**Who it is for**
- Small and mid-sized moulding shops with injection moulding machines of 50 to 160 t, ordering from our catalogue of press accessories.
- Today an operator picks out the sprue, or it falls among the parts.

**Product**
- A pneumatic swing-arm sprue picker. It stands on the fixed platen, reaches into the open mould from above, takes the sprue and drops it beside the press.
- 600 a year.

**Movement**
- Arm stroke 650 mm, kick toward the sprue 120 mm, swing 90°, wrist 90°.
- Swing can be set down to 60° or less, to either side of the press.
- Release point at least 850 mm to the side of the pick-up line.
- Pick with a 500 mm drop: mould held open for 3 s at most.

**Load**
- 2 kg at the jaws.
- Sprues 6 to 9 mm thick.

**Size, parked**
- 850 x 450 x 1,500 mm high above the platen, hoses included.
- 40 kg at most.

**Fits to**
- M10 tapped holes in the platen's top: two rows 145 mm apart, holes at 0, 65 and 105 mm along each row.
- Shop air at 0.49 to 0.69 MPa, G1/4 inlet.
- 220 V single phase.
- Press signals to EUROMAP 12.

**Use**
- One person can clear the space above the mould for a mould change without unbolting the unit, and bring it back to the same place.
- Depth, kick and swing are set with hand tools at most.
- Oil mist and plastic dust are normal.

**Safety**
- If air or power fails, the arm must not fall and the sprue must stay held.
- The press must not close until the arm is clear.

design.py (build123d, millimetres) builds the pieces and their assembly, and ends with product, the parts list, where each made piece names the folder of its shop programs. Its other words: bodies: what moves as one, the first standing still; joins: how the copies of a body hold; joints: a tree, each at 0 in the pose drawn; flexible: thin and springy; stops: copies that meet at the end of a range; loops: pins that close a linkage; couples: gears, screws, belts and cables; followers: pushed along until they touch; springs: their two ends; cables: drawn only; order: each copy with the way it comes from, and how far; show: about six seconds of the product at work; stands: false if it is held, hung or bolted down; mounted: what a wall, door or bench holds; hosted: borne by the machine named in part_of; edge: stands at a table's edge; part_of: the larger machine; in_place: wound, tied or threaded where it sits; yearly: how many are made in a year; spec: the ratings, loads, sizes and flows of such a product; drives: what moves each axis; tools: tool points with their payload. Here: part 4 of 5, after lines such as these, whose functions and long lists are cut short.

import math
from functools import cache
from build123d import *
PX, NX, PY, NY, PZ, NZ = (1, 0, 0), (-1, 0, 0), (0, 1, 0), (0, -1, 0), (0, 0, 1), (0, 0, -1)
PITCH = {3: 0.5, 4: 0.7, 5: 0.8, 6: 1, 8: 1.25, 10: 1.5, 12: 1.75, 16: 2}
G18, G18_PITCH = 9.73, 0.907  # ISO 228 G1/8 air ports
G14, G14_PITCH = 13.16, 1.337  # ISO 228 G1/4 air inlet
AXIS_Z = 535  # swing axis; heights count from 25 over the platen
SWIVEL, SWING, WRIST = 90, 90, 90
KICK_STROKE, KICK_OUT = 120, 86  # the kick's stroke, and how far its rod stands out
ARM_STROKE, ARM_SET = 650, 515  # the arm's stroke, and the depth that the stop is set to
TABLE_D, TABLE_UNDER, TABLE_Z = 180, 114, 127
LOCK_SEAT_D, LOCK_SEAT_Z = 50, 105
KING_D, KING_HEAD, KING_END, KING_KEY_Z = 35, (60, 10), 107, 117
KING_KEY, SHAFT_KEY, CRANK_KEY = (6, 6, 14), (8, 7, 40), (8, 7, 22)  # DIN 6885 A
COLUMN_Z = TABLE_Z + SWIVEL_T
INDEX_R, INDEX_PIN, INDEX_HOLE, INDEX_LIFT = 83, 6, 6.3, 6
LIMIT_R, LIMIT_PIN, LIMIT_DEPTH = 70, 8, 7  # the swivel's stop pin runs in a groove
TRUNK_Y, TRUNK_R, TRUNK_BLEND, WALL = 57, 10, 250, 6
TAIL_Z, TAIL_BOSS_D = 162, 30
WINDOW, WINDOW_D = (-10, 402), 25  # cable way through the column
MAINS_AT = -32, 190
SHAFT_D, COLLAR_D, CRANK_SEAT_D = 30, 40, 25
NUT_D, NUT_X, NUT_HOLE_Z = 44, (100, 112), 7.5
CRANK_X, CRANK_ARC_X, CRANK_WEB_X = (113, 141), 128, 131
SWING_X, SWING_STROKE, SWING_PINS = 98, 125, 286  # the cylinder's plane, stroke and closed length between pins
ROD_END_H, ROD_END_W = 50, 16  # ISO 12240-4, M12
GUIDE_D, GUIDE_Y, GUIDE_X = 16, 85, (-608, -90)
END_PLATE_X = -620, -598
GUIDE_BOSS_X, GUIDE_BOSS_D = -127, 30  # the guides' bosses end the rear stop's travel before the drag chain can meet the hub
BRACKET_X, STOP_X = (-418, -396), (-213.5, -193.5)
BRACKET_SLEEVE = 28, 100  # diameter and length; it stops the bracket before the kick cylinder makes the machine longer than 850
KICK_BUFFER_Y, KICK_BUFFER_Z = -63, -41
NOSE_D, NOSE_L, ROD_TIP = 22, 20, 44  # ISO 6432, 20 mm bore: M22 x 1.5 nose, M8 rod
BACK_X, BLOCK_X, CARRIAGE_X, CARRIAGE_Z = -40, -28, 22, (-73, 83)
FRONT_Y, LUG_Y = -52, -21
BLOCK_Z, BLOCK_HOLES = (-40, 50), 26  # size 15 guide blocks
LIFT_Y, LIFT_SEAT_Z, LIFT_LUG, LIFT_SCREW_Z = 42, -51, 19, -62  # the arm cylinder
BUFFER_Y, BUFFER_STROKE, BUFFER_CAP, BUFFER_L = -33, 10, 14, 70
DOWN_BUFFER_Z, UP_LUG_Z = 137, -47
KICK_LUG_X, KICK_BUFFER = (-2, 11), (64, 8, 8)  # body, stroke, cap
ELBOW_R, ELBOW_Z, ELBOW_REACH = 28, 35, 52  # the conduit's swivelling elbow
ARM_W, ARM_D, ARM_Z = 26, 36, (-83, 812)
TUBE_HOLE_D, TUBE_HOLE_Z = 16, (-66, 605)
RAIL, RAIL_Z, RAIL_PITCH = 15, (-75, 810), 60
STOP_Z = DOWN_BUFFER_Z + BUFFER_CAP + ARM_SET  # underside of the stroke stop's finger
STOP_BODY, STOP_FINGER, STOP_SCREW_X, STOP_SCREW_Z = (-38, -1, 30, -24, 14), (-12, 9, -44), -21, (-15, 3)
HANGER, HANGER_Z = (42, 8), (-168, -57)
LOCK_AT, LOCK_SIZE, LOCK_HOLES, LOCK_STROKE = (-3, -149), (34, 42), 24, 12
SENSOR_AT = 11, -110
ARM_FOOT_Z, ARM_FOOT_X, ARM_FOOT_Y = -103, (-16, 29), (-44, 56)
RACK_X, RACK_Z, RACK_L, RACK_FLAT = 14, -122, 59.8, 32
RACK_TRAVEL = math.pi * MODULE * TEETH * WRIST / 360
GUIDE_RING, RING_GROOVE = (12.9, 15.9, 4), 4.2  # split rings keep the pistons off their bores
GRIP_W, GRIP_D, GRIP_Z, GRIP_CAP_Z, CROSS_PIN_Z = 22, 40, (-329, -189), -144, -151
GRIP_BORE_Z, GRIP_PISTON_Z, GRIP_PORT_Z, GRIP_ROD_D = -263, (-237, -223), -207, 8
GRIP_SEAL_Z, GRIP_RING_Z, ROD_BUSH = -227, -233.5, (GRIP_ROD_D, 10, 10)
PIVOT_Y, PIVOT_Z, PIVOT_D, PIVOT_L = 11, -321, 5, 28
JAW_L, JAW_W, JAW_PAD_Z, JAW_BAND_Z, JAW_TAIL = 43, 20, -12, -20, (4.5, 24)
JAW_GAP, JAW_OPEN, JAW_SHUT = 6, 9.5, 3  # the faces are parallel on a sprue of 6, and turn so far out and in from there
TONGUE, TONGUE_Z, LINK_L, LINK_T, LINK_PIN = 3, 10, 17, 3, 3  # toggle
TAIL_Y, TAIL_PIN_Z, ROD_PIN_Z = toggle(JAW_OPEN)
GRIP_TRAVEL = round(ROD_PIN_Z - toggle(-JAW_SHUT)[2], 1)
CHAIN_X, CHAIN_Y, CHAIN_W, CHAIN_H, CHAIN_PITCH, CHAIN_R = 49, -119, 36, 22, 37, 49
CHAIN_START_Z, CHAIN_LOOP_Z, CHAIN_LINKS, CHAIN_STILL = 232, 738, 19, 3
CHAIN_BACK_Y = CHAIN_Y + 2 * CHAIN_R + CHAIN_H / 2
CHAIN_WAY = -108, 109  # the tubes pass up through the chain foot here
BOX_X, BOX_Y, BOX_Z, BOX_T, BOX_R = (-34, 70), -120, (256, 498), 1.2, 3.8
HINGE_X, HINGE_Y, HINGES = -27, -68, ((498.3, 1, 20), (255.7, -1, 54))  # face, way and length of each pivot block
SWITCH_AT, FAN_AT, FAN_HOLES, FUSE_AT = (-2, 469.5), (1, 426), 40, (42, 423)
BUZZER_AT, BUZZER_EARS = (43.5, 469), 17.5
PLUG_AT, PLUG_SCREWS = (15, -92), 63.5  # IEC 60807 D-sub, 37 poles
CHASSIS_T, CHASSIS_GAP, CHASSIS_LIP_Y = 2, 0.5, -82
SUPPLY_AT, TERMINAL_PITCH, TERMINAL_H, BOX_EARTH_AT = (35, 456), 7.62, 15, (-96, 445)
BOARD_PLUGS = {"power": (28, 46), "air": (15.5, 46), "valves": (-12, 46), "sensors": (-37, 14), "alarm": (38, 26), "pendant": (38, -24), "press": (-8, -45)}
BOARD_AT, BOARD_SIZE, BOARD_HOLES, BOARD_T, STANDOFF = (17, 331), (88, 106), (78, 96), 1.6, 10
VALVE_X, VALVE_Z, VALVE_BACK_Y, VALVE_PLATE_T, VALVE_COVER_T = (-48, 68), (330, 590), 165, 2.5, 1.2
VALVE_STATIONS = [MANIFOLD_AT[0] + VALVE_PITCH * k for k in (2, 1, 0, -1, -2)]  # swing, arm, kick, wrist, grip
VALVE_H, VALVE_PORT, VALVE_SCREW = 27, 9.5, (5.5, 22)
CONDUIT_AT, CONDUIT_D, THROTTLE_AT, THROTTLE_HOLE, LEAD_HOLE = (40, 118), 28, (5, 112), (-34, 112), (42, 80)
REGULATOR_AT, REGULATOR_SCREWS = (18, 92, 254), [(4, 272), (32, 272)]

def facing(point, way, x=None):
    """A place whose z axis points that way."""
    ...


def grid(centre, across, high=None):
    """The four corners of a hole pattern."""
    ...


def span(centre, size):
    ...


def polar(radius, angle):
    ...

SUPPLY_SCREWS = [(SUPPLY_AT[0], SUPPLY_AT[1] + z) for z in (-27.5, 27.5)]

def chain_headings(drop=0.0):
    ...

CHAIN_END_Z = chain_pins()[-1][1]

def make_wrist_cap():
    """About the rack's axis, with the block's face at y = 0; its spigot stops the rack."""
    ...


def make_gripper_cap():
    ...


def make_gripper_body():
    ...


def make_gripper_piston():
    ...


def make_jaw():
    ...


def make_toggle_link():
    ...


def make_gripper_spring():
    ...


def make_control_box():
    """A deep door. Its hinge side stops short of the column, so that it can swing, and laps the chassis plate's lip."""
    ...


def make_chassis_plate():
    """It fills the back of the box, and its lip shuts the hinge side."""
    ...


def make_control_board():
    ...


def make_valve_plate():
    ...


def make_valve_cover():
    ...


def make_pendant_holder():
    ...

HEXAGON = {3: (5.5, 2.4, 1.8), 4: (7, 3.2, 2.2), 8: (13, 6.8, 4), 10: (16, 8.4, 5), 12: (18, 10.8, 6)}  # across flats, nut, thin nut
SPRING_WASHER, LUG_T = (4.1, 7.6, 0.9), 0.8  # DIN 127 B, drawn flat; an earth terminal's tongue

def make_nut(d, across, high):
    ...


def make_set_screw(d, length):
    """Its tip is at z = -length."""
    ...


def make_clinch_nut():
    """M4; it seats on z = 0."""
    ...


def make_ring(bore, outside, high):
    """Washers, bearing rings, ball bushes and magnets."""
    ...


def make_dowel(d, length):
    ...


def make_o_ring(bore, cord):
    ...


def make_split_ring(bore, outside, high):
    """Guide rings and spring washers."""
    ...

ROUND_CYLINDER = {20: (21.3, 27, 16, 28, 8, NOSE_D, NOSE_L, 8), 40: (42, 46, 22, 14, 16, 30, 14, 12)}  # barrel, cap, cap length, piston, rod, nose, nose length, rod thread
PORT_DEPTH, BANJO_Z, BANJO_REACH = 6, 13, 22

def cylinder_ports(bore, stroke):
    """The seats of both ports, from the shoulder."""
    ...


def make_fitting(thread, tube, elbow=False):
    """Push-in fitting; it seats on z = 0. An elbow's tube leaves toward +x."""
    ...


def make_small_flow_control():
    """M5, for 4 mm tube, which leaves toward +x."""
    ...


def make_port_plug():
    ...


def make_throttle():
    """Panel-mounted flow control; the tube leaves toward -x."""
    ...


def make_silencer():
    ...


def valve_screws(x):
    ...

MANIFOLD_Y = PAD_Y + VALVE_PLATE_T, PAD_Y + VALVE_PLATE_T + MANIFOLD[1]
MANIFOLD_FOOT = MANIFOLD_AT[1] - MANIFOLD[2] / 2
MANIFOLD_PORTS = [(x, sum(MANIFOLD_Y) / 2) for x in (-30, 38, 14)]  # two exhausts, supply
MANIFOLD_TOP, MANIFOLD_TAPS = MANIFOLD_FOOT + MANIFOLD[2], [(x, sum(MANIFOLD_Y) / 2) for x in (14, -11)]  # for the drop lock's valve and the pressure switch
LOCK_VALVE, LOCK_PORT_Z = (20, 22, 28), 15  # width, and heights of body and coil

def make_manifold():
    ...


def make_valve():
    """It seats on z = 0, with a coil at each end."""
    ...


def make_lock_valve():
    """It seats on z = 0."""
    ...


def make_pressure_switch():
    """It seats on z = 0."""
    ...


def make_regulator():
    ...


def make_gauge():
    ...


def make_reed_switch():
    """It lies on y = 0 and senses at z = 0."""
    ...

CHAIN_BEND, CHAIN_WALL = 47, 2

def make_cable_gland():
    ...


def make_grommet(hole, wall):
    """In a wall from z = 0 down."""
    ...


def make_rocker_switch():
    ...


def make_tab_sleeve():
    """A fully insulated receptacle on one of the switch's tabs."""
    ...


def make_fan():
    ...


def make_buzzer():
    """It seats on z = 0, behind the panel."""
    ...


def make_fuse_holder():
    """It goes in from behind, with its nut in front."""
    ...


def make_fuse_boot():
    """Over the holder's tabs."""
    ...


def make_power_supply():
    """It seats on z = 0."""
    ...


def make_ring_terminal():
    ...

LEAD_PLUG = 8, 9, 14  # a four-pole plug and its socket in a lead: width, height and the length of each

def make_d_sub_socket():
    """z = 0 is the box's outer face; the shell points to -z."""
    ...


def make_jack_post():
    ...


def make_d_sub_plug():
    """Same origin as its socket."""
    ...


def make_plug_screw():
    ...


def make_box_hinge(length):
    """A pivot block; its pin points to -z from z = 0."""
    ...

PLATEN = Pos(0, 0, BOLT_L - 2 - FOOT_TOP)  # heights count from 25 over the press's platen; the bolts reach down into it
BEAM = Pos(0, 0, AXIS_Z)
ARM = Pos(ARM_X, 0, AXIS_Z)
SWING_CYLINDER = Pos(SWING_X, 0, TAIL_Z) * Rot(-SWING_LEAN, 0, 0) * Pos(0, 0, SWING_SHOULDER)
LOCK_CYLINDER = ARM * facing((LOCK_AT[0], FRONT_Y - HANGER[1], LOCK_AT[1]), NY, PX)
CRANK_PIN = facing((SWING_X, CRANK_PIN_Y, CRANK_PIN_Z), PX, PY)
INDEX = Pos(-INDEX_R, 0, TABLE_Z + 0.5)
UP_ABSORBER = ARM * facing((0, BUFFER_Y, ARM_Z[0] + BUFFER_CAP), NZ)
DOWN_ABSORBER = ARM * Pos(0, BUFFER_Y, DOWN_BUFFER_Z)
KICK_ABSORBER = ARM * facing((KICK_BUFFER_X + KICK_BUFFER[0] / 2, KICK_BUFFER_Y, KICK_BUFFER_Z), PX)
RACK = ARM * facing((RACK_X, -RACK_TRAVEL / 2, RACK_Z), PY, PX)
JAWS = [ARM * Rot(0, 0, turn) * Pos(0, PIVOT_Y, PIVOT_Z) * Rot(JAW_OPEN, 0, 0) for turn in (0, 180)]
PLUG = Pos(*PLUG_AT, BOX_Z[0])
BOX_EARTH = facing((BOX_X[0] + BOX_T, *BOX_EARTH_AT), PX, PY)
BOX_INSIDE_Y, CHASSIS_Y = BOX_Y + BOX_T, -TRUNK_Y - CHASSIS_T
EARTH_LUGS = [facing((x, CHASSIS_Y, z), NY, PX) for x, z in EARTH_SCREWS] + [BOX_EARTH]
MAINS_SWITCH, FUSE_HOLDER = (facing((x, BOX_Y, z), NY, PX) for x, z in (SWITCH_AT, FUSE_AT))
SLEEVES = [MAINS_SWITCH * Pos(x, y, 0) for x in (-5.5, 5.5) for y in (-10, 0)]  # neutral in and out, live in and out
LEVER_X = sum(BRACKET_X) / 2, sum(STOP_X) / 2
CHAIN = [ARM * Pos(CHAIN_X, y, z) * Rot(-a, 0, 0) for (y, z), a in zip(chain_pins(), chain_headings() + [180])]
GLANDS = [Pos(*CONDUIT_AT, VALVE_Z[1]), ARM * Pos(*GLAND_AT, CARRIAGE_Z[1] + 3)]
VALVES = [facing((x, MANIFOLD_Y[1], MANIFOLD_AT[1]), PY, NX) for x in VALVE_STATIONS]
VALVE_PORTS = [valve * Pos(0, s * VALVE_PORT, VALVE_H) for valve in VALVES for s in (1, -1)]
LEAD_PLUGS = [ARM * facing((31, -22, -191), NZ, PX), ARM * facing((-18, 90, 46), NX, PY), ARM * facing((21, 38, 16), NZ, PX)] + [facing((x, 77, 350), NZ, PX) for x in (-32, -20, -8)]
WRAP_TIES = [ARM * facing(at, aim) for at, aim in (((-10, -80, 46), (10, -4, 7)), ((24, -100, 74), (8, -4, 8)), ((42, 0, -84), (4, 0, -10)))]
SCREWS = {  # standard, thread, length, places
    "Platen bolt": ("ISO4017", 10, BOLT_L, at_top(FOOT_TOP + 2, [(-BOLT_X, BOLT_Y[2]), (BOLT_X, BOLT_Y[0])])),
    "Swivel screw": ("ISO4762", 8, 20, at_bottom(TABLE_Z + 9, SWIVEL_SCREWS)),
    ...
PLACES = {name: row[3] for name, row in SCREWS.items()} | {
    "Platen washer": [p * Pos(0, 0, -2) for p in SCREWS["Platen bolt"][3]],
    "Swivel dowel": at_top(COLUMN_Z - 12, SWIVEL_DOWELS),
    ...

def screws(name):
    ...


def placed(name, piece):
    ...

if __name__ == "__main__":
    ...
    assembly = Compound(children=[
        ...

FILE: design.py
        *placed("Guide ring", make_split_ring(*GUIDE_RING)),  # Guide ring
        *placed("Cap seal", make_o_ring(16, 2)),  # Cap seal
        *placed("Wrist cap", make_wrist_cap()),  # Wrist cap
        *screws("Wrist cap screw"),  # Wrist cap screw
        *placed("Wrist flow control", make_small_flow_control()),  # Wrist flow control
        *placed("Small elbow", make_fitting(5, 4, True)),  # Small elbow
        PLATEN * ARM * make_gripper_cap(),  # Gripper cap-1
        PLATEN * ARM * facing((-GRIP_W / 2, 0, CROSS_PIN_Z), PX) * make_dowel(4, GRIP_W),  # Cross pin-1
        *screws("Gripper screw"),  # Gripper screw
        PLATEN * ARM * make_gripper_body(),  # Gripper body-1
        PLATEN * ARM * Pos(0, 0, GRIP_BORE_Z - ROD_BUSH[2] - 0.5) * make_ring(*ROD_BUSH),  # Rod bush-1
        PLATEN * ARM * make_gripper_piston(),  # Gripper piston-1
        PLATEN * ARM * Pos(0, 0, GRIP_PISTON_Z[1]) * make_ring(8, 15, 4),  # Piston magnet-1
        PLATEN * ARM * Pos(0, 0, GRIP_BORE_Z) * make_gripper_spring(),  # Gripper spring-1
        *placed("Jaw", make_jaw()),  # Jaw
        *placed("Jaw pivot", make_dowel(PIVOT_D, PIVOT_L)),  # Jaw pivot
        *placed("Toggle link", make_toggle_link()),  # Toggle link
        *placed("Toggle pin", make_dowel(LINK_PIN, 8)),  # Toggle pin
        *placed("Grip switch", make_reed_switch()),  # Grip switch
        *placed("Switch screw", make_set_screw(3, 5)),  # Switch screw

        PLATEN * make_chassis_plate(),  # Chassis plate-1
        *screws("Chassis screw"),  # Chassis screw
        PLATEN * facing((WINDOW[0], CHASSIS_Y, WINDOW[1]), NY) * make_grommet(WINDOW_D, CHASSIS_T + WALL),  # Front grommet-1
        *placed("Standoff", make_ring(3, 4.2, STANDOFF + CHASSIS_T)),  # Standoff
        PLATEN * facing((BOARD_AT[0], CHASSIS_Y - STANDOFF, BOARD_AT[1]), NY, PX) * make_control_board(),  # Control board-1
        *screws("Board screw"),  # Board screw
        PLATEN * facing((SUPPLY_AT[0], CHASSIS_Y, SUPPLY_AT[1]), NY, PX) * make_power_supply(),  # Power supply-1
        *screws("Supply screw"),  # Supply screw
        *placed("Earth terminal", make_ring_terminal()),  # Earth terminal
        *placed("Earth washer", make_split_ring(*SPRING_WASHER)),  # Earth washer
        *screws("Earth screw"),  # Earth screw
        *screws("Box earth screw"),  # Box earth screw
        PLATEN * BOX_EARTH * Pos(0, 0, LUG_T + SPRING_WASHER[2]) * make_nut(4, *HEXAGON[4][:2]),  # Earth nut-1
        PLATEN * facing((MAINS_AT[0], TRUNK_Y, MAINS_AT[1]), PY) * make_cable_gland(),  # Mains gland-1
        PLATEN * make_control_box(),  # Control box-1
        *screws("Box screw"),  # Box screw
        PLATEN * Pos(HINGE_X, HINGE_Y, HINGES[0][0]) * make_box_hinge(HINGES[0][2]),  # Upper hinge-1
        PLATEN * Pos(HINGE_X, HINGE_Y, HINGES[1][0]) * Rot(0, 180, 0) * make_box_hinge(HINGES[1][2]),  # Lower hinge-1
        *screws("Hinge screw"),  # Hinge screw
        PLATEN * MAINS_SWITCH * make_rocker_switch(),  # Mains switch-1
        *placed("Tab sleeve", make_tab_sleeve()),  # Tab sleeve
        PLATEN * FUSE_HOLDER * make_fuse_holder(),  # Fuse holder-1
        PLATEN * FUSE_HOLDER * make_fuse_boot(),  # Fuse boot-1
        PLATEN * facing((FAN_AT[0], BOX_INSIDE_Y, FAN_AT[1]), PY, PX) * make_fan(),  # Fan-1
        *screws("Fan screw"),  # Fan screw
        PLATEN * facing((BUZZER_AT[0], BOX_INSIDE_Y, BUZZER_AT[1]), PY, PX) * make_buzzer(),  # Buzzer-1
        *screws("Buzzer screw"),  # Buzzer screw
        *placed("Panel nut", make_nut(3, *HEXAGON[3][:2])),  # Panel nut
        PLATEN * PLUG * make_d_sub_socket(),  # Interface socket-1
        *placed("Jack post", make_jack_post()),  # Jack post
        PLATEN * PLUG * make_d_sub_plug(),  # Interface plug-1
        *placed("Plug screw", make_plug_screw()),  # Plug screw

        PLATEN * make_valve_plate(),  # Valve plate-1
        *placed("Clinch nut", make_clinch_nut()),  # Clinch nut
        *screws("Valve plate screw"),  # Valve plate screw
        PLATEN * make_manifold(),  # Manifold-1
        *screws("Manifold screw"),  # Manifold screw
        PLATEN * Pos(*MANIFOLD_TAPS[0], MANIFOLD_TOP) * make_lock_valve(),  # Lock valve-1
        PLATEN * Pos(*MANIFOLD_TAPS[1], MANIFOLD_TOP) * make_pressure_switch(),  # Pressure switch-1
        *placed("Valve", make_valve()),  # Valve
        *screws("Valve screw"),  # Valve screw
        *placed("Large fitting", make_fitting(G18, 6)),  # Large fitting
        *placed("Small fitting", make_fitting(G18, 4)),  # Small fitting
        PLATEN * VALVE_PORTS[9] * make_port_plug(),  # Port plug-1
        PLATEN * facing((*MANIFOLD_PORTS[2], MANIFOLD_FOOT), NZ) * make_fitting(G18, 8),  # Supply fitting-1
        *placed("Silencer", make_silencer()),  # Silencer
        *placed("Throttle", make_throttle()),  # Throttle
        PLATEN * Pos(*THROTTLE_HOLE, VALVE_Z[1]) * make_grommet(10, VALVE_PLATE_T),  # Tube grommet-1
        PLATEN * Pos(*LEAD_HOLE, VALVE_Z[1]) * make_grommet(TUBE_HOLE_D, VALVE_PLATE_T),  # Lead grommet-1
        PLATEN * facing((WINDOW[0], MANIFOLD_Y[0], WINDOW[1]), PY) * make_grommet(WINDOW_D, VALVE_PLATE_T),  # Rear grommet-1
        PLATEN * make_valve_cover(),  # Valve cover-1
        *screws("Valve cover screw"),  # Valve cover screw
        PLATEN * make_pendant_holder(),  # Pendant holder-1
        *screws("Holder screw"),  # Holder screw
        *placed("Holder nut", make_nut(4, *HEXAGON[4][:2])),  # Holder nut
        PLATEN * make_regulator(),  # Filter regulator-1
        *screws("Regulator screw"),  # Regulator screw
        PLATEN * facing((REGULATOR_AT[0], REGULATOR_AT[1] + 20, REGULATOR_AT[2]), PY) * make_gauge(),  # Pressure gauge-1
        *placed("Air elbow", make_fitting(G14, 8, True)),  # Air elbow
    ])


# ---------------------------------------------------------------- the product
def copies(*names):
    """All copies of these pieces; a name that ends in its number stands for itself."""
    return [c for n in names for c in ([n] if n[-1].isdigit() else [f"{n}-{k + 1}" for k in range(len(PLACES.get(n, "1")))])]


def point(frame, *local):
    return [round(v, 3) for v in (frame * Pos(*(local or (0, 0, 0)))).position]


def raised(p):
    """A point over the platen, in the product's frame."""
    return point(PLATEN, *p)


def heading(frame, way=PZ):
    return [round(b - a, 4) for a, b in zip(frame.position, (frame * Pos(way)).position)]


def thread(male, d, start, end, pitch=None):
    """A number stands for a point on the z axis."""
    start, end = ([0, 0, p] if isinstance(p, (int, float)) else list(p) for p in (start, end))
    return {"male": male, "d": d, "pitch": pitch or PITCH[d], "from": start, "to": end}


def made(name, material, finish, **more):
    return {name: {"folder": name.lower().replace(" ", "_"), "material": material, "finish": finish, **more}}


def bought(what, material, finish, grams, *threads):
    return {"bought": what, "material": material, "finish": finish, "grams": grams} | ({"threads": list(threads)} if threads else {})


def cylinder_pieces(name, bore, stroke, grams):
    *_, nose, nose_l, tip = ROUND_CYLINDER[bore]
    what = f"round air cylinder {bore} x {stroke}, double acting, magnetic piston" + ", air cushioned" * (bore == 40)
    ports = [thread(False, G18, p, (p[0] - PORT_DEPTH, *p[1:]), G18_PITCH) for p in cylinder_ports(bore, stroke)]
    return {f"{name} cylinder": bought(what, "stainless steel 304 and aluminium", "stainless steel", grams[0], *[thread(True, nose, 0, nose_l, 1.5)] * (nose == NOSE_D), *ports),
            f"{name} rod": bought(what, "stainless steel", "chrome", grams[1], thread(True, tip, ROD_TIP - max(20, 2 * tip), ROD_TIP))}


def fitting_piece(what, d, pitch, grams, finish="nickel"):
    return bought(f"one-touch air {what}", "brass", finish, grams, thread(True, d, 0, -4 if d < 6 else -5, pitch))


def put(way, travel, *names):
    return {"put": [c for n in names for c in ([n] if n[0] == "@" else copies(n))], "from": list(way), "travel": travel}


def group(name, first, *steps):
    return {"group": name, "steps": [{"put": copies(*first.split(" + "))}, *steps]}


def joint(name, kind, parent, child, at, axis, limits=None, **more):
    return {"name": name, "type": kind, "on": parent, "moves": child, "at": raised(at), "axis": list(axis)} | ({"range": list(limits)} if limits else {}) | more


def stop(name, at, *between):
    return {"joint": name, "at": at, "between": list(between)}


def chain_bends(drop):
    headings = chain_headings(drop)
    return [b - a for a, b in zip([0] + headings, headings)]


def arm_move(start, end, seconds, swing=0):
    """The arm's travel in short steps, with the chain rolling along."""
    steps, rest = round(abs(end - start) / 12), chain_bends(0)
    drops = [start + (end - start) * k / steps for k in range(1, steps + 1)]
    return [{"move": {"arm": round(drop, 2), "swing": swing} | {f"chain {k}": round(bend - rest[k], 2) for k, bend in enumerate(chain_bends(drop)) if CHAIN_STILL < k < CHAIN_LINKS - 1}, "seconds": round(seconds / steps, 3), "steady": True} for drop in drops]


WHITE, BLACK, BLACK_PLASTIC, ANODISED = "white paint", "blackened steel", "black plastic", "black anodised"
CAST, PLATE, PROFILE = "aluminium A356", "aluminium 6061-T6", "aluminium 6063-T6"
CHAIN_NAME = "drag chain 18 x 27, R48, closed outside, with end links"
KICK_ABSORBER_NAME = "hydraulic shock absorber M12 x 1, double ended, stroke 8, 4 J"
ARM_ABSORBER_NAME = "hydraulic shock absorber M12 x 1, stroke 10, 9 J"
SENSOR_NAME = "inductive proximity switch M12 x 1, 24 V, NPN, range 4 mm on all metals"
BRIGHT_SCREWS = "Box screw", "Buzzer screw", "Trough screw", "Chain screw", "Valve cover screw", "Holder screw", "Front stop screw", "Earth screw", "Box earth screw", "Board screw"
REAR_TRAVEL, BRACKET_TRAVEL = GUIDE_BOSS_X - STOP_X[1], END_PLATE_X[1] + BRACKET_SLEEVE[1] - BRACKET_X[0]
LOCK_TURN = 38  # until the handle reaches the side of the foot's window
CLAMP_PLAY = round(PITCH[16] * LOCK_TURN / 360, 2)

def way(body, *points, frame=Location()):
    """Points of a cable on one body; six numbers give a point and the cable's direction there."""
    return [(body, Vector(point(frame, *p[:3])), Vector(heading(frame, p[3:])) if p[3:] else None) for p in points]


def mouth(body, frame, *local, out=True):
    """A cable's end in a fitting; the last three numbers point out of it."""
    return way(body, local if out else (*local[:3], *(-v for v in local[3:])), frame=frame)


def aimed(points):
    """Where no direction is given, a cable bisects the bend."""
    chords = [(b[1] - a[1]).normalized() for a, b in zip(points, points[1:])]
    return [(body, p, (aim or chords[max(k - 1, 0)] + chords[min(k, len(chords) - 1)]).normalized()) for k, (body, p, aim) in enumerate(points)]


def strand(points, radius, angle):
    """One strand of a bundle that follows these points."""
    found, across = [], Vector(PX if abs(aimed(points)[0][2].Y) > 0.9 else PY)
    for body, p, aim in aimed(points):
        across = (across - aim * across.dot(aim)).normalized()
        u, v = polar(radius, angle)
        found.append((body, p + across * u + aim.cross(across) * v, aim))
    return found


def cable(d, finish, *parts):
    return {"d": d, "finish": finish, "through": [[body, [round(v, 1) for v in raised(p)], [round(v, 3) for v in aim]] for body, p, aim in aimed(sum(parts, []))]}


def twin(finishes, *parts):
    """A two-core lead."""
    return [cable(1.6, finish, strand(sum(parts, []), 0.8, angle)) for finish, angle in zip(finishes, (90, 270))]


def on_board(plug):
    """From a plug of the control board, straight out."""
    x, z = BOARD_PLUGS[plug]
    return BOARD_AT[0] + x, CHASSIS_Y - STANDOFF - BOARD_T - 8, BOARD_AT[1] + z


def from_valve(port, top):
    """Out of a valve's fitting and up behind the coils."""
    x, y, z = point(VALVE_PORTS[port], 0, 0, 12)
    lane = 149 + 8 * (port % 2)
    return way("column", (x, y, z, *PY), (x, lane, z + lane - y, *PZ), (x, lane, top, *PZ))


def from_board(plug, along, k):
    """From a plug of the board through the column's two windows, as the k-th lead round the mains cord, and down behind the valves."""
    x, y, z = on_board(plug)
    u, v = polar(8.5, 24 * k)
    x, z, (a, b) = *((x, z + along) if plug == "sensors" else (x + along, z)), (WINDOW[0] + u, WINDOW[1] + v)
    return way("column", (x, y, z, *NY), ((x + a) / 2, y - 14, (z + b) / 2), (a, y + 8, b, *PY), (a, MANIFOLD_Y[0] + 3, b, *PY), (a, 79 + v / 2, b - 14, *NZ))


def to_coil(k):
    """The lower coils' leads, then the upper ones'."""
    x, (_, y, z) = VALVE_STATIONS[k % 5], point(VALVES[0], 0, 0, VALVE_H + 12)
    if k < 5:
        return way("column", (x / 2 - 4, 92, 368), (x, 112, 362), (x, y, z - 63, *PZ))
    return way("column", (x / 2 - 9, 92, 366), (x - 9.5, 124, 364), (x - 9.5, 141, 388, *PZ), (x - 9.5, 141, 450, *PZ), (x, y + 2, z + 46, *PZ))


def through(body, frames, x=0, reach=(0,)):
    """Along the axis of ties or plugs."""
    return [p for frame in frames for p in way(body, *((x, 0, z, *PZ) for z in reach), frame=frame)]


def to_plug(body, k):
    return through(body, LEAD_PLUGS[k : k + 1], reach=(-LEAD_PLUG[2], LEAD_PLUG[2] - 4))


def from_plug(body, k, x=0):
    return through(body, LEAD_PLUGS[k : k + 1], x, (LEAD_PLUG[2] - 4, LEAD_PLUG[2]))


def to_gland(k):
    """A sensor lead, from its plug up beside the valves."""
    return way("column", (-36 + 6 * k, 92 + 3 * k, 321 - 3 * k), (-42, 108 + 6 * k, 345, *PZ), (-42, 108 + 6 * k, 505, *PZ), (-12, 112 + 4 * k, 535))


def conduit_strand(k):
    """Eight tubes lie round the two leads."""
    return strand(CONDUIT, 8.3, 45 * k) if k < 8 else strand(CONDUIT, 2, 180 * k)


BLUE, PALE, GREY, RUBBER = "#1464e6 plastic", "#d8d8d4 plastic", "grey plastic", "black rubber"
BROWN, GREEN_YELLOW = "#7a4420 plastic", "#78b428 plastic"
RED_AND_BLACK = "red plastic", BLACK_PLASTIC
# The conduit is 770 long and loops behind the arm; the longest reach, kicked out and swung, takes 700. Its corrugations are left smooth
CONDUIT = way("column", (*CONDUIT_AT, VALVE_Z[1] - 14, *PZ), (*CONDUIT_AT, VALVE_Z[1] + 28, *PZ), (27, 120, 741, -0.22, 0.05, 1), (-58, 138, 871, -0.87, 0.2, 0.45)) \
    + way("carriage", (76, 178, 338, -0.8, 0.5, -0.35), (21, 246, 225, -0.05, 0.1, -1), frame=ARM) \
    + way("carriage", (0, ELBOW_REACH + 12, ELBOW_Z, *NY), (0, ELBOW_R + 4, ELBOW_Z, *NY), (0, 0, ELBOW_Z - ELBOW_R, *NZ), (0, 0, -11, *NZ), frame=GLANDS[1])
TO_CHAIN = way("carriage", (-38, 64, 38), (-48, 30, 36), (-50, -36, 29), (-39, -64, 30), frame=ARM) + through("carriage", WRAP_TIES[:2]) + way("carriage", (CHAIN_X - 1, CHAIN_WAY[0] - 1, CHAIN_WAY[1] - 2, 0.25, 0, 1), (CHAIN_X, CHAIN_Y + 3, 150, *PZ), frame=ARM)
TO_WRIST = TO_CHAIN + [p for k, link in enumerate(CHAIN[:-1]) if k >= CHAIN_STILL - 1 for p in way(f"link {k}" if k >= CHAIN_STILL else "carriage", (0, 0, CHAIN_PITCH / 2, *PZ), frame=link)] \
    + way("arm", (CHAIN_X, CHAIN_BACK_Y - 12, CHAIN_END_Z - 50, *NZ), (43, -11, TUBE_HOLE_Z[1] + 6), (ARM_W - 2, 0, TUBE_HOLE_Z[1], -1, 0.1, -0.15), (12, 0, TUBE_HOLE_Z[1] - 14, *NZ),
          (12, 0, TUBE_HOLE_Z[0] + 14, *NZ), (ARM_W - 2, 0, TUBE_HOLE_Z[0], 1, 0, -0.15), frame=ARM) + through("arm", WRAP_TIES[2:])
TO_LOCK = way("carriage", (15, 55, -14), (-8, 60, -22, *NX), (-38, 52, -23), (-48, 22, -28), (-49, -22, -36), (-56, -44, -52), frame=ARM)
# The kick's tubes hang in a loop from the carriage to the cylinder's bracket, so that they follow both the kick and the reach
TO_KICK = way("carriage", (22, 57, 22), (20, 57, -10), (0, 66, -29), (-30, 68, -31), (-52, 69, -58), (-62, 66, -83), (-80, 62, -94), (-97, 58, -82), (-106, 52, -58), frame=ARM) \
    + way("bracket", (BRACKET_X[1] - 3, 32, -29, -0.8, -0.1, 0.5), (BRACKET_X[0] - 2, 31, -22.5, *NX), frame=BEAM)
# The swing cylinder's tubes and switch leads hang in loops, long enough for its greatest lean to either side
SWING_TUBES = way("column", (96, 154, 278), (118, 130, 246), (134, 102, 278)) + way("swing cylinder", (134, 86, 330)), way("column", (94, 116, 262))
SWING_LEADS = [way("column", (70, 80 + 5 * k, 296), (82, 82 + 5 * k, 246), (110, 76 + 5 * k, 244 + 5 * k)) for k in (0, 1)]
# The gripper's tube hangs in a loop behind it, long enough for the wrist's quarter turn
GRIP_LOOP = way("arm", (46, 6, -125), (40, 18, -215), frame=ARM) + way("gripper", (19, 26, -248, -1, 0.3, 0), frame=ARM)
CORD_END = (WINDOW[0], CHASSIS_Y - 22, WINDOW[1])
TERMINALS = [(SUPPLY_AT[0] + TERMINAL_PITCH * k, CHASSIS_Y - TERMINAL_H, SUPPLY_AT[1] - 34, *PZ) for k in range(-2, 3)]  # L, N, earth, 0 V, 24 V
TABS = [point(p, 0, 0, -30) for p in SLEEVES]
FUSE_TABS = [point(FUSE_HOLDER, x, -3, -25) for x in (-3, 3)]
LUGS = [point(p, 0, -16, 2.3) for p in EARTH_LUGS]


product = {
    "name": "Pneumatic swing-arm sprue picker",
    "yearly": 600,
    "pieces": {
        **made("Foot", CAST, WHITE),
        **made("Swivel plate", "mild steel S235", BLACK),
        **made("King pin", "steel C45", BLACK, threads=[thread(False, 16, KING_HEAD[1], KING_END - COLUMN_Z)]),
        **made("Lock screw", "steel C45", BLACK, threads=[thread(True, 16, 4, 32)]),
        **made("Lock handle", "alloy steel 42CrMo4", BLACK),
        **made("Column", CAST, WHITE),
        **made("Swing shaft", "steel C45", BLACK, threads=[thread(True, SHAFT_D, NUT_X[0] + 3, CRANK_X[0], 1.5)]),
        **made("Shaft spacer", PLATE, "aluminium"),
        **made("Shaft nut", "steel C45", BLACK, threads=[thread(False, SHAFT_D, 0, NUT_X[1] - NUT_X[0], 1.5)]),
        **made("Bearing cover", PLATE, WHITE),
        **made("End washer", "steel C45", BLACK),
        **made("Crank", "ductile cast iron EN-GJS-500-7", WHITE),
        **made("Crank pin", "steel C45", "zinc steel"),
        **made("Root bracket", CAST, WHITE),
        **made("Guide shaft", "hardened shaft steel", "chrome"),
        **made("Beam cover", PROFILE, WHITE),
        **made("End plate", PLATE, WHITE),
        **made("Bracket sleeve", PLATE, ANODISED),
        **made("Rear stop", PLATE, ANODISED),
        **made("Cylinder bracket", PLATE, WHITE, threads=[thread(False, 8, *((x - BRACKET_X[0], KICK_BUFFER_Y, KICK_BUFFER_Z) for x in BRACKET_X))]),
        **made("Carriage", CAST, WHITE, threads=[
            thread(False, 12, (0, BUFFER_Y, CARRIAGE_Z[1]), (0, BUFFER_Y, CARRIAGE_Z[1] - 16), 1), thread(False, 12, (0, BUFFER_Y, UP_LUG_Z), (0, BUFFER_Y, CARRIAGE_Z[0] + 5), 1),
            thread(False, 12, *((x, KICK_BUFFER_Y, KICK_BUFFER_Z) for x in KICK_LUG_X), 1), thread(False, 8, (BACK_X, 0, 0), (BLOCK_X, 0, 0))]),
        **made("Conduit plate", "steel DC01", WHITE),
        **made("Lock hanger", PLATE, "aluminium", threads=[thread(False, 12, *((SENSOR_AT[0], y, SENSOR_AT[1]) for y in (FRONT_Y, FRONT_Y - HANGER[1])), 1)]),
        **made("Chain foot", "structural steel S355", WHITE),
        **made("Chain trough", "steel DC01", WHITE),
        **made("Chain hanger", "steel DC01", WHITE),
        **made("Arm profile", PROFILE, WHITE),
        **made("Arm cap", "steel DC01", WHITE),
        **made("Stroke stop", PLATE, "aluminium"),
        **made("Arm foot", PLATE, "aluminium", threads=[thread(False, 8, *((0, LIFT_Y, z) for z in (ARM_Z[0], ARM_FOOT_Z)))]),
        **made("Wrist block", PLATE, "anodised aluminium"),
        **made("Wrist cap", PLATE, ANODISED),
        **made("Wrist rack", "stainless steel 303", "stainless steel"),
        **made("Wrist pinion", "alloy steel 42CrMo4", "steel"),
        **made("Gripper cap", PLATE, ANODISED),
        **made("Gripper body", PLATE, ANODISED),
        **made("Gripper piston", "stainless steel 303", "stainless steel"),
        **made("Jaw", "alloy steel 42CrMo4", "nickel"),
        **made("Toggle link", "steel C45", BLACK),
        **made("Gripper spring", "spring steel", "steel"),
        **made("Control box", "steel DC01", WHITE),
        **made("Chassis plate", "aluminium 5052-H32", "aluminium"),
        **made("Control board", "FR4", "green plastic"),
        **made("Valve plate", "steel DC01", WHITE),
        **made("Valve cover", "steel DC01", WHITE),
        **made("Pendant holder", "steel DC01", WHITE),
        **made("Tail pin", "hardened shaft steel", "chrome"),
        **{name: {"bought": f"{standard} M{d}x{length}", "finish": "zinc steel" if name in BRIGHT_SCREWS else BLACK} | ({"hosted": True} if name == "Platen bolt" else {}) for name, (standard, d, length, _) in SCREWS.items()},
        "Platen washer": {"bought": "ISO7089 M10", "finish": BLACK},
        "Crank pin washer": {"bought": "ISO7089 M10"},
        "Seat washer": {"bought": "ISO7089 M12", "finish": BLACK},
        "Tail washer": {"bought": "ISO7089 M12", "finish": BLACK},
        "Crank pin nut": {"bought": "ISO7040 M10", "finish": BLACK},
        "Rod end nut": {"bought": "ISO4035 M12"},
        "Front stop nut": {"bought": "ISO4032 M8"},
        "Rod nut": {"bought": "ISO4035 M8"},
        "Panel nut": {"bought": "ISO4032 M3"},
        **{name: {"bought": "ISO4032 M4"} for name in ("Holder nut", "Chain nut", "Earth nut")},
        "Clinch nut": {"bought": "CLINCH M4"},
        "Handle screw": {"bought": "ISO4026 M8x10", "finish": BLACK},
        "Locking screw": bought("set screw M6 x 6 with brass tip", "alloy steel", BLACK, 1, thread(True, 6, 0, -6)),
        "Switch screw": bought("set screw M3 x 5 with nylon tip", "alloy steel", BLACK, 0.2, thread(True, 3, 0, -5)),
        "Standoff": {"bought": f"STANDOFF M3x{STANDOFF + CHASSIS_T}"},
        "Swivel stop pin": {"bought": f"ISO2338 {LIMIT_PIN}x18"},
        "Swivel dowel": {"bought": "ISO2338 8x24"},
        "Cross pin": {"bought": f"ISO2338 4x{GRIP_W}"},
        "Jaw pivot": {"bought": f"ISO2338 {PIVOT_D}x{PIVOT_L}"},
        "Toggle pin": {"bought": f"ISO2338 {LINK_PIN}x8"},
        "Piston seal": {"bought": "ORING 12x2"},
        "Cap seal": {"bought": "ORING 16x2"},
        "Wrist outer ring": {"bought": "BEARING 6901"},
        "Wrist inner ring": {"bought": "BEARING 6901"},
        "Front outer ring": bought("ball bearing 6206-2RS, 30 x 62 x 16", "bearing steel", "steel", 135),
        "Front inner ring": bought("ball bearing 6206-2RS, 30 x 62 x 16", "bearing steel", "steel", 65),
        "Rear outer ring": bought("ball bearing 6006-2RS, 30 x 55 x 13", "bearing steel", "steel", 75),
        "Rear inner ring": bought("ball bearing 6006-2RS, 30 x 55 x 13", "bearing steel", "steel", 42),
        **{name: bought("round-ended key {} x {} x {} to DIN 6885".format(*size), "steel C45", "bright steel", grams) for name, size, grams in (("King pin key", KING_KEY, 3.6), ("Root key", SHAFT_KEY, 17), ("Crank key", CRANK_KEY, 9))},
        "Tail circlip": bought("shaft circlip DIN 471 12 x 1, groove 11.5 x 1.1", "spring steel", BLACK, 0.5) | {"flexible": True},
        "Earth washer": bought("spring lock washer M4, DIN 127 B, 4.1 x 7.6 x 0.9", "spring steel", "zinc steel", 0.2),
        "Guide ring": bought("split piston guide ring for a 16 mm bore, 4 x 1.5", "acetal (POM)", "white plastic", 0.4) | {"flexible": True},
        "Rod bush": bought("wrapped composite bush 8 x 10 x 10", "steel and PTFE", "tin", 2.1),
        "Thumb screw": bought("knurled thumb screw M6 x 25", "mild steel", BLACK, 20, thread(True, 6, 0, -25)),
        "Clamping lever": bought("adjustable clamping lever M8 x 40, lever 63 mm, zinc", "zinc die casting", "black paint", 88, thread(True, 8, 0, -40)),
        "Index plunger": bought("index plunger with pull ring M12x1.5, pin 6, travel 6, sprung", "zinc steel", "zinc steel", 26, thread(True, 12, 0, 31, 1.5)),
        "Index pin": bought("index plunger with pull ring M12x1.5, pin 6, travel 6, sprung", "steel", BLACK, 17),
        **cylinder_pieces("Swing", 40, SWING_STROKE, (480, 340)),
        **cylinder_pieces("Kick", 20, KICK_STROKE, (178, 93)),
        **cylinder_pieces("Arm", 20, ARM_STROKE, (355, 302)),
        "Rod end": bought("spherical rod eye PHS12, tapped M12", "zinc steel", "zinc steel", 81, thread(False, 12, -ROD_END_H, 22 - ROD_END_H)),
        "Rod end ball": bought("spherical rod eye PHS12, tapped M12", "bearing steel", "chrome", 26),
        "Lock cylinder": bought("compact air cylinder 20 x 12, single acting, spring extends", "aluminium", ANODISED, 105, thread(False, 5, (-LOCK_SIZE[0] / 2, 0, 19), (5 - LOCK_SIZE[0] / 2, 0, 19))),
        "Lock pin": bought("compact air cylinder 20 x 12, single acting, spring extends", "stainless steel", "chrome", 30),
        "Flow control": bought("flow control valve G1/8, 6 mm tube, meter-out", "brass", BLACK_PLASTIC, 16, thread(True, G18, 0, -5, G18_PITCH), thread(False, 4, BANJO_Z + 3, 21)),
        "Flow needle": bought("flow control valve G1/8, 6 mm tube, meter-out", "brass", "nickel", 4, thread(True, 4, BANJO_Z + 3, 21)),
        "Swing elbow": fitting_piece("elbow G1/8, 6 mm tube", G18, G18_PITCH, 18),
        "Lock fitting": fitting_piece("fitting M5 with captive sealing washer, 6 mm tube, straight", 5, 0.8, 6, BLACK_PLASTIC),
        "Small elbow": fitting_piece("elbow M5 with captive sealing washer, 4 mm tube, swivelling", 5, 0.8, 5, BLACK_PLASTIC),
        "Wrist flow control": bought("flow control valve M5 with captive sealing washer, 4 mm tube, meter-out", "brass", BLACK_PLASTIC, 7, thread(True, 5, 0, -4)),
        "Port plug": bought("blanking plug G1/8 with captive sealing ring", "brass", "nickel", 5, thread(True, G18, 0, -5, G18_PITCH)),
        "Small fitting": fitting_piece("fitting G1/8, 4 mm tube, straight", G18, G18_PITCH, 9),
        "Large fitting": fitting_piece("fitting G1/8, 6 mm tube, straight", G18, G18_PITCH, 14),
        "Supply fitting": fitting_piece("fitting G1/8, 8 mm tube, straight", G18, G18_PITCH, 16),
        "Air elbow": fitting_piece("elbow G1/4, 8 mm tube, swivelling", G14, G14_PITCH, 22, BLACK_PLASTIC),
        "Bulkhead union": bought("push-in bulkhead union M12 x 1, 6 mm tube", "PBT", BLACK_PLASTIC, 9, thread(True, 12, 0, -12, 1)),
        "Throttle": bought("panel flow control valve M12 x 1, 6 mm tube", "PBT", BLACK_PLASTIC, 22, thread(True, 12, 0, -12, 1)),
        "Silencer": bought("sintered silencer G1/8", "sintered bronze", "brass", 9, thread(True, G18, 0, -5, G18_PITCH)),
        "Manifold": bought("valve manifold, 5 stations, G1/8", "aluminium", "aluminium", 290,
                           *(thread(False, 3, (x, MANIFOLD_Y[1], z), (x, MANIFOLD_Y[1] - 7, z)) for s in VALVE_STATIONS for x, z in valve_screws(s)),
                           *(thread(False, G18, (*p, MANIFOLD_FOOT), (*p, MANIFOLD_FOOT + PORT_DEPTH), G18_PITCH) for p in MANIFOLD_PORTS),
                           *(thread(False, G18, (*p, MANIFOLD_TOP), (*p, MANIFOLD_TOP - PORT_DEPTH), G18_PITCH) for p in MANIFOLD_TAPS)),
        "Valve": bought("pneumatic solenoid valve 5/3, G1/8, 24 V DC 1 W, closed middle", "aluminium", "aluminium", 185, *(thread(False, G18, (0, y, VALVE_H), (0, y, VALVE_H - PORT_DEPTH), G18_PITCH) for y in (-VALVE_PORT, VALVE_PORT))),

        "Lock valve": bought("pneumatic solenoid valve 3/2, G1/8, 24 V DC 1 W, vented at rest", "aluminium", "aluminium", 65, thread(True, G18, 0, -5, G18_PITCH),
                             thread(False, G18, *((LOCK_VALVE[0] / 2 - depth, 0, LOCK_PORT_Z) for depth in (0, PORT_DEPTH)), G18_PITCH)),
        "Pressure switch": bought("air pressure switch G1/8, 24 V 1 A, opens under 0.35 MPa", "brass", "nickel", 24, thread(True, G18, 0, -5, G18_PITCH)),
        "Filter regulator": bought("air filter regulator G1/4, 0.05 to 0.85 MPa", "aluminium", "dark green paint", 250,
                                   *(thread(False, G14, (REGULATOR_AT[0] + s * 20, *REGULATOR_AT[1:]), (REGULATOR_AT[0] + s * 12, *REGULATOR_AT[1:]), G14_PITCH) for s in (-1, 1)),
                                   thread(False, G18, (REGULATOR_AT[0], REGULATOR_AT[1] + 20, REGULATOR_AT[2]), (REGULATOR_AT[0], REGULATOR_AT[1] + 13, REGULATOR_AT[2]), G18_PITCH)),
        "Pressure gauge": bought("pressure gauge 40 mm, back entry G1/8, 1 MPa", "steel", "white plastic", 55, thread(True, G18, 0, -6, G18_PITCH)),
        "Ball bush": bought("linear ball bush 16 x 28 x 37, standard, 774 N", "bearing steel", "ground steel", 69),
        "Rail": bought("profile rail 15, 885 long", "bearing steel", "ground steel", 1280),
        "Guide block": bought("profile rail carriage 15, standard, 11.4 kN", "bearing steel", "ground steel", 180, *(thread(False, 4, (BLOCK_X, *p), (BLOCK_X + 6, *p)) for p in grid((0, 0), BLOCK_HOLES))),
        "Kick absorber": bought(KICK_ABSORBER_NAME, "steel", BLACK, 42, thread(True, 12, 0, -KICK_BUFFER[0], 1)),
        "Kick absorber plunger": bought(KICK_ABSORBER_NAME, "steel", BLACK_PLASTIC, 4),
        "Arm absorber": bought(ARM_ABSORBER_NAME, "steel", "nickel", 45, thread(True, 12, 0, -BUFFER_L, 1)),
        "Arm absorber plunger": bought(ARM_ABSORBER_NAME, "steel", BLACK_PLASTIC, 6),
        "Lock nut": bought("panel nut M12 x 1, 14 across flats", "brass", "nickel", 2, thread(False, 12, 0, 4, 1)),
        "Stop collar": bought("stop collar M12 x 1, 15 across flats", "steel", "brass", 5, thread(False, 12, 0, 7, 1)),
        "Proximity switch": bought(SENSOR_NAME, "brass", "nickel", 22, thread(True, 12, 2, 30, 1)),
        "Proximity switch cap": bought(SENSOR_NAME, "PBT", "#d81e28 plastic", 3),
        "Swing switch": bought("reed switch 24 V, round, 6 x 22", "PA6", BLACK_PLASTIC, 3),
        "Switch band": bought("band clip for a switch on a 40 mm cylinder", "stainless steel 304", "stainless steel", 4) | {"flexible": True},
        "Grip switch": bought("magnetic cylinder switch 24 V, two wires, 4 x 4 x 22", "PA6", BLACK_PLASTIC, 1),
        "Piston magnet": bought("ring magnet 15 x 8 x 4, bonded ferrite", "ferrite", BLACK_PLASTIC, 2),
        **{name: bought("cable tie 4.8 x 200", "PA6", BLACK_PLASTIC, 0.6) | {"flexible": True} for name in ("Cylinder tie", "Kick tie", "Swing tie")},
        **{name: bought("cable tie 2.5 x 100", "PA6", BLACK_PLASTIC, 0.2) | {"flexible": True} for name in ("Tube tie", "Wrap tie")},
        "Lead plug": bought("wire-to-wire plug with its socket, 4 poles, keyed and latched, 24 V 2 A", "PA66", "#e8c81e plastic", 2),
        "Chain link": bought(CHAIN_NAME, "PA6-GF30", BLACK_PLASTIC, 12),
        **{name: bought(CHAIN_NAME, "PA6-GF30", BLACK_PLASTIC, 14) for name in ("Chain start", "Chain end")},
        "Conduit gland": bought("conduit gland M32 x 1.5 for 28 mm corrugated conduit", "PA6", BLACK_PLASTIC, 20, thread(True, 32, 0, -11, 1.5)),
        "Conduit elbow": bought("conduit elbow 90 degrees M32 x 1.5, swivelling, for 28 mm corrugated conduit", "PA6", BLACK_PLASTIC, 42, thread(True, 32, 0, -11, 1.5)),
        "Gland nut": bought("gland lock nut M32 x 1.5", "PA6", BLACK_PLASTIC, 4, thread(False, 32, 0, 6, 1.5)),
        "Mains gland": bought("black cable gland M16 x 1.5 for an 8 mm cord", "PA6", BLACK_PLASTIC, 7, thread(True, 16, 0, -8, 1.5)),
        **{name: bought(f"rubber grommet for a {hole} mm hole", "rubber", "black rubber", 1) for name, hole in (("Tube grommet", 10), ("Lead grommet", 16), ("Arm grommet", 16), ("Rear grommet", 25))},
        "Front grommet": bought("long rubber grommet for a 25 mm hole", "rubber", "black rubber", 3),
        "Mains switch": bought("mains rocker switch KCD4, 2-pole, 250 V 16 A", "PA66", BLACK_PLASTIC, 13),
        "Fuse holder": bought("panel fuse holder M12 x 1 with fuse 5 x 20, T 1 A 250 V", "PBT", BLACK_PLASTIC, 7, thread(True, 12, -BOX_T, 6, 1)),
        "Fuse boot": bought("insulating boot for a panel fuse holder", "rubber", "black rubber", 2),
        "Tab sleeve": bought("fully insulated push-on receptacle 6.3 x 0.8", "PA66", "#c0281e plastic", 1),
        "Fan": bought("axial fan 50 x 50 x 10, 24 V 1.2 W, 18 m3/h", "PBT", BLACK_PLASTIC, 20),
        "Buzzer": bought("piezo buzzer 30 mm with ears, 24 V 10 mA", "ABS", BLACK_PLASTIC, 8),
        "Power supply": bought("switching power supply RS-25-24, 88 to 264 V AC in, 24 V 1.1 A out, covered terminals", "aluminium", "aluminium", 170, *(thread(False, 3, (0, z - SUPPLY_AT[1], 0), (0, z - SUPPLY_AT[1], 5)) for _, z in SUPPLY_SCREWS)),
        "Earth terminal": bought("earth ring terminal for M4, 1.5 mm2", "copper", "tin", 1),
        "Interface socket": bought("D-sub socket, 37 poles, IEC 60807, solder cups", "steel", "nickel", 18, *(thread(False, 3, (x, 0, BOX_T), (x, 0, BOX_T + 3)) for x in span(0, PLUG_SCREWS))),
        "Jack post": bought("D-sub jack post M3", "brass", "nickel", 1, thread(True, 3, 0, -5), thread(False, 3, 1, 5)),
        "Interface plug": bought("D-sub plug, 37 poles, with moulded hood", "PVC", BLACK_PLASTIC, 48),
        "Plug screw": bought("D-sub thumb screw M3", "steel", BLACK_PLASTIC, 3, thread(True, 3, -15, -20.4)),
        "Upper hinge": bought("pivot hinge block 20 long, pin 4", "zinc die casting", "black paint", 13),
        "Lower hinge": bought("pivot hinge block 54 long, pin 4", "zinc die casting", "black paint", 40),
    },
    "bodies": {
        "foot": copies("Foot", "Platen washer", "Platen bolt", "Swivel stop pin"),
        "king pin": copies("King pin", "King pin key"),
        "lock screw": copies("Lock screw", "Lock handle", "Handle screw"),
        # With its four screws out, the control box swings open by 90 degrees on its hinges; here it is part of the column
        "column": copies(
            "Swivel plate", "Swivel dowel", "Swivel screw", "Column", "Index plunger", "Front outer ring", "Rear outer ring", "Bearing cover", "Bearing cover screw", "Seat washer", "Tail washer", "Tail pin", "Locking screw-3", "Tail circlip",
            "Chassis plate", "Chassis screw", "Standoff", "Control board", "Board screw", "Power supply", "Supply screw", "Earth terminal", "Earth washer", "Earth screw", "Box earth screw", "Earth nut", "Mains gland",
            "Control box", "Box screw", "Upper hinge", "Lower hinge", "Hinge screw", "Mains switch", "Tab sleeve", "Fuse holder", "Fuse boot", "Lock nut-7", "Fan", "Fan screw", "Buzzer", "Buzzer screw", "Panel nut",
            "Interface socket", "Jack post", "Interface plug", "Plug screw", "Valve plate", "Clinch nut", "Valve plate screw", "Manifold", "Manifold screw", "Lock valve", "Pressure switch", "Valve", "Valve screw",
            "Large fitting", "Small fitting", "Port plug", "Supply fitting", "Silencer", "Throttle", "Lock nut-6", "Lock nut-8", "Lock nut-9", "Tube grommet", "Lead grommet-1", "Front grommet", "Rear grommet", "Conduit gland-1", "Gland nut-1",
            "Valve cover", "Valve cover screw", "Pendant holder", "Holder screw", "Holder nut", "Filter regulator", "Regulator screw", "Pressure gauge", "Air elbow", *copies("Lead plug")[3:]),
        "index pin": copies("Index pin"),
        "swing cylinder": copies("Swing cylinder", "Swing switch", "Switch band", "Swing tie", "Swing elbow"),
        "swing rod": copies("Swing rod", "Rod end nut", "Rod end"),
        # The crank pin can be slackened and shifted in its slot, for a swing of 50 to 90 degrees to either side; here it is part of the beam
        "beam": copies(
            "Swing shaft", "Front inner ring", "Rear inner ring", "Shaft spacer", "Shaft nut", "Locking screw-1", "Root key", "Crank key", "Crank", "Pinch screw", "End washer", "Shaft end screw",
            "Crank pin", "Crank pin washer", "Crank pin screw", "Crank pin nut", "Rod end ball", "Root bracket", "Guide shaft", "Root screw", "Bracket sleeve", "Locking screw-4", "End plate", "End plate screw", "Beam cover", "Beam screw"),
        "rear stop": copies("Rear stop"),
        "rear lever": ["Clamping lever-2"],
        "bracket": copies("Cylinder bracket", "Front stop screw", "Front stop nut", "Thumb screw", "Kick cylinder", "Flow control-1", "Flow control-2", "Flow needle-1", "Flow needle-2", "Kick tie"),
        "bracket lever": ["Clamping lever-1"],
        "carriage": copies(
            "Carriage", "Kick rod", "Rod nut-1", "Ball bush", "Guide block", "Block screw", "Kick absorber", "Arm absorber", *copies("Lock nut")[:5], "Stop collar",
            "Conduit plate", "Conduit plate screw", "Bulkhead union", "Conduit elbow", "Gland nut-2", "Arm cylinder", "Locking screw-2", "Flow control-3", "Flow control-4", "Flow needle-3", "Flow needle-4", "Cylinder tie",
            "Lock hanger", "Hanger screw", "Lock cylinder", "Lock cylinder screw", "Lock fitting", "Proximity switch", "Proximity switch cap", *copies("Lead plug")[1:3], "Tube tie", *copies("Wrap tie")[:2],
            "Chain foot", "Chain foot screw", "Chain trough", "Trough screw", "Chain start", *copies("Chain screw")[:2], *copies("Chain nut")[:4], *copies("Chain link")[:CHAIN_STILL]),
        "rear plunger": ["Kick absorber plunger-1"],
        "front plunger": ["Kick absorber plunger-2"],
        "upper plunger": ["Arm absorber plunger-1"],
        "lower plunger": ["Arm absorber plunger-2"],
        "lock pin": copies("Lock pin"),
        "arm": copies(
            "Arm profile", "Rail", "Rail screw", "Arm cap", "Arm cap screw", "Chain hanger", "Chain hanger screw", "Chain end", *copies("Chain screw")[2:], *copies("Chain nut")[4:], "Arm grommet", "Arm rod", "Rod nut-2", "Arm foot", "Arm foot screw",
            "Wrist block", "Wrist screw", "Wrist outer ring", "Wrist cap", "Wrist cap screw", "Cap seal-1", "Cap seal-2", "Wrist flow control", "Wrap tie-3", "Lead plug-1"),
        "stroke stop": copies("Stroke stop", "Stop screw"),
        "rack": copies("Wrist rack", "Piston seal-1", "Piston seal-2", "Guide ring-1", "Guide ring-2"),
        "gripper": copies("Wrist pinion", "Wrist inner ring", "Gripper cap", "Cross pin", "Gripper screw", "Cap seal-3", "Gripper body", "Rod bush", "Gripper spring", "Jaw pivot", "Grip switch", "Switch screw", "Small elbow"),
        "piston": copies("Gripper piston", "Piston seal-3", "Guide ring-3", "Piston magnet", "Toggle pin-3"),
        **{f"jaw {k}": [f"Jaw-{k}", f"Toggle pin-{k}"] for k in (1, 2)},
        **{f"toggle {k}": [f"Toggle link-{k}"] for k in (1, 2)},
        **{f"link {k}": [f"Chain link-{k + 1}"] for k in range(CHAIN_STILL, CHAIN_LINKS)},
    },
    "joins": [
        ["Swivel stop pin-1", "Foot-1", "press"],
        *([c, "Column-1", "press"] for c in copies("Swivel dowel", "Tail pin", "Front outer ring", "Rear outer ring")),
        *([c, "Swing shaft-1", "press"] for c in copies("Front inner ring", "Rear inner ring")),
        *([band, c, "clamp"] for band, switch in zip(copies("Switch band"), copies("Swing switch")) for c in ("Swing cylinder-1", switch)),
        *([c, "Swing cylinder-1", "tie"] for c in copies("Swing tie")),
        *([c, "Carriage-1", "glue"] for c in copies("Ball bush")),  # retaining compound
        *([c, "Arm cylinder-1", "tie"] for c in copies("Cylinder tie")),
        *([a, b, "linked"] for a, b in zip(copies("Chain link")[:CHAIN_STILL], copies("Chain start", "Chain link"))),
        *([c, "Kick cylinder-1", "tie"] for c in copies("Kick tie")),
        *([c, "Wrist pinion-1", "press"] for c in copies("Wrist inner ring", "Cross pin")),
        ["Wrist outer ring-1", "Wrist block-1", "press"],
        ["Wrist outer ring-2", "Wrist block-1", "glue"],  # retaining compound
        *([c, "Gripper body-1", "press"] for c in copies("Jaw pivot", "Rod bush")),
        *([pin, c, "press"] for pin, c in zip(copies("Toggle pin"), copies("Jaw", "Gripper piston"))),
        ["Piston magnet-1", "Gripper piston-1", "glue"],
        *([c, "Chassis plate-1", "press"] for c in copies("Standoff")),
        *([c, "Valve plate-1", "press"] for c in copies("Clinch nut")),
        ["Mains switch-1", "Control box-1", "snap"],
        *([c, "Mains switch-1", "press"] for c in copies("Tab sleeve")),
        ["Fuse boot-1", "Fuse holder-1", "press"],
    ],
    "joints": [
        joint("clamp play", "slide", "foot", "king pin", (0, 0, KING_KEY_Z), PZ, (0, CLAMP_PLAY), after={"swivel lock": LOCK_TURN}),
        joint("swivel lock", "screw", "king pin", "lock screw", (0, 0, LOCK_SEAT_Z), NZ, (0, LOCK_TURN), pitch=PITCH[16], holds_by=["Lock screw-1", "Foot-1"]),
        joint("swivel", "hinge", "foot", "column", (0, 0, TABLE_Z), PZ, (0, SWIVEL), after={"swivel lock": LOCK_TURN, "index": INDEX_LIFT}, holds_by=["Index pin-1", "Foot-1"]),
        joint("index", "slide", "column", "index pin", point(INDEX), PZ, (0, INDEX_LIFT), holds_by=["Index pin-1", "Index plunger-1"]),
        # The cylinder's two ends stop the swing.
        joint("swing", "hinge", "column", "beam", (0, 0, AXIS_Z), PX, (0, SWING)),
        joint("cylinder tilt", "hinge", "column", "swing cylinder", (SWING_X, 0, TAIL_Z), NX, (-1, 10)),
        joint("swing stroke", "slide", "swing cylinder", "swing rod", point(SWING_CYLINDER), heading(SWING_CYLINDER), (0, SWING_STROKE)),
        # A sixth of a turn frees each clamp; the levers would ratchet on until they are out
        joint("rear lever", "screw", "rear stop", "rear lever", point(PLACES["Clamping lever"][1]), PZ, (0, 60), pitch=PITCH[8], holds_by=["Clamping lever-2", "Rear stop-1"]),
        joint("rear stop", "slide", "beam", "rear stop", (LEVER_X[1], -GUIDE_Y, AXIS_Z), PX, (0, REAR_TRAVEL), after={"rear lever": 60}, holds_by=["Rear stop-1", "Guide shaft-1"]),
        joint("bracket lever", "screw", "bracket", "bracket lever", point(PLACES["Clamping lever"][0]), PZ, (0, 60), pitch=PITCH[8], holds_by=["Clamping lever-1", "Cylinder bracket-1"]),
        joint("reach", "slide", "beam", "bracket", (LEVER_X[0], -GUIDE_Y, AXIS_Z), PX, (BRACKET_TRAVEL, 0), after={"bracket lever": 60}, holds_by=["Cylinder bracket-1", "Guide shaft-1"]),
        joint("kick", "slide", "bracket", "carriage", point(ARM), PX, (-KICK_OUT, KICK_STROKE - KICK_OUT), after={"rear lever": 60, "rear stop": KICK_STROKE - KICK_OUT}),
        joint("arm", "slide", "carriage", "arm", point(ARM), NZ, (0, ARM_STROKE), after={"depth": ARM_STROKE - ARM_SET}),
        joint("depth", "slide", "arm", "stroke stop", point(ARM, -RAIL / 2, 0, STOP_Z), PZ, (-ARM_SET, RAIL_Z[1] - STOP_Z - STOP_BODY[3] + 3), holds_by=["Stroke stop-1", "Rail-1"], comes_out=True),
        joint("rear absorber", "slide", "carriage", "rear plunger", point(KICK_ABSORBER), PX, (0, KICK_BUFFER[1])),
        joint("front absorber", "slide", "carriage", "front plunger", point(KICK_ABSORBER), NX, (-KICK_BUFFER[1], 0)),
        joint("upper absorber", "slide", "carriage", "upper plunger", point(UP_ABSORBER), NZ, (0, BUFFER_STROKE)),
        joint("lower absorber", "slide", "carriage", "lower plunger", point(DOWN_ABSORBER), PZ, (-BUFFER_STROKE, 0)),
        joint("drop lock", "slide", "carriage", "lock pin", point(LOCK_CYLINDER), PY, (0, LOCK_STROKE)),
        joint("wrist", "hinge", "arm", "gripper", point(ARM, 0, 0, RACK_Z), PZ, (0, WRIST)),
        joint("wrist piston", "slide", "arm", "rack", point(RACK), PY, (0, round(RACK_TRAVEL, 2))),
        joint("grip", "slide", "gripper", "piston", point(ARM, 0, 0, GRIP_PISTON_Z[0]), NZ, (0, GRIP_TRAVEL)),
        *(joint(f"jaw {k + 1}", "hinge", "gripper", f"jaw {k + 1}", point(p), heading(p, NX), (0, JAW_OPEN + JAW_SHUT)) for k, p in enumerate(JAWS)),
        *(joint(f"toggle {k + 1}", "hinge", f"jaw {k + 1}", f"toggle {k + 1}", point(p, 0, *JAW_TAIL), heading(p, PX), (0, 52)) for k, p in enumerate(JAWS)),
        *(joint(f"chain {k}", "hinge", f"link {k - 1}" if k > CHAIN_STILL else "carriage", f"link {k}", point(CHAIN[k]), NX, (-1 - round(bend, 2), CHAIN_BEND - round(bend, 2)), limp=True)
          for k, bend in enumerate(chain_bends(0)) if k >= CHAIN_STILL),
    ],
    "stops": [
        stop("clamp play", 0, "King pin-1", "Swivel plate-1"),
        stop("clamp play", CLAMP_PLAY, "Lock screw-1", "Foot-1"),
        *(stop("swivel", at, "Swivel stop pin-1", "Swivel plate-1") for at in (0, SWIVEL)),
        *(stop("index", at, "Index pin-1", "Index plunger-1") for at in (0, INDEX_LIFT)),
        stop("rear lever", 0, "Clamping lever-2", "Rear stop-1"),
        stop("bracket lever", 0, "Clamping lever-1", "Cylinder bracket-1"),
        stop("rear stop", 0, "Rear stop-1", "Kick absorber plunger-1"),
        stop("rear stop", REAR_TRAVEL, "Rear stop-1", "Root bracket-1"),
        stop("reach", 0, "Kick absorber plunger-1", "Rear stop-1"),
        stop("reach", BRACKET_TRAVEL, "Cylinder bracket-1", "Bracket sleeve-1"),
        *(stop("kick", at, "Kick rod-1", "Kick cylinder-1") for at in (-KICK_OUT, KICK_STROKE - KICK_OUT)),
        *(stop("arm", at, "Arm rod-1", "Arm cylinder-1") for at in (0, ARM_STROKE)),
        stop("depth", -ARM_SET, "Stroke stop-1", "Arm absorber plunger-2"),
        *(stop("drop lock", at, "Lock pin-1", "Lock cylinder-1") for at in (0, LOCK_STROKE)),
        stop("wrist", 0, "Wrist rack-1", "Wrist cap-2"),
        stop("wrist", WRIST, "Wrist rack-1", "Wrist cap-1"),
        stop("grip", 0, "Gripper piston-1", "Gripper cap-1"),
        stop("grip", GRIP_TRAVEL, "Gripper piston-1", "Gripper body-1"),
    ],
    "loops": [
        {"between": ["swing rod", "beam"], "at": point(PLATEN * CRANK_PIN), "axis": list(PX)},
        *({"between": [f"toggle {k}", "piston"], "at": point(PLATEN * ARM, 0, 0, ROD_PIN_Z), "axis": list(PX)} for k in (1, 2)),
        {"between": [f"link {CHAIN_LINKS - 1}", "arm"], "at": point(PLATEN * CHAIN[-1]), "axis": list(PX)},
    ],
    "couples": [{"follows": "wrist piston", "drive": "wrist", "ratio": round(RACK_TRAVEL / WRIST, 5), "between": ["Wrist rack-1", "Wrist pinion-1"]}],
    "followers": [
        {"joint": "rear absorber", "between": ["Kick absorber plunger-1", "Rear stop-1"], "toward": 1},
        {"joint": "front absorber", "between": ["Kick absorber plunger-2", "Front stop screw-1"], "toward": 1},
        {"joint": "upper absorber", "between": ["Arm absorber plunger-1", "Arm foot-1"], "toward": 1},
        {"joint": "lower absorber", "between": ["Arm absorber plunger-2", "Stroke stop-1"], "toward": 1},
    ],
    "springs": [{"copy": "Gripper spring-1", "from": ["gripper", point(PLATEN * ARM, 0, 0, GRIP_BORE_Z)], "to": ["piston", point(PLATEN * ARM, 0, 0, GRIP_PISTON_Z[0])]}],
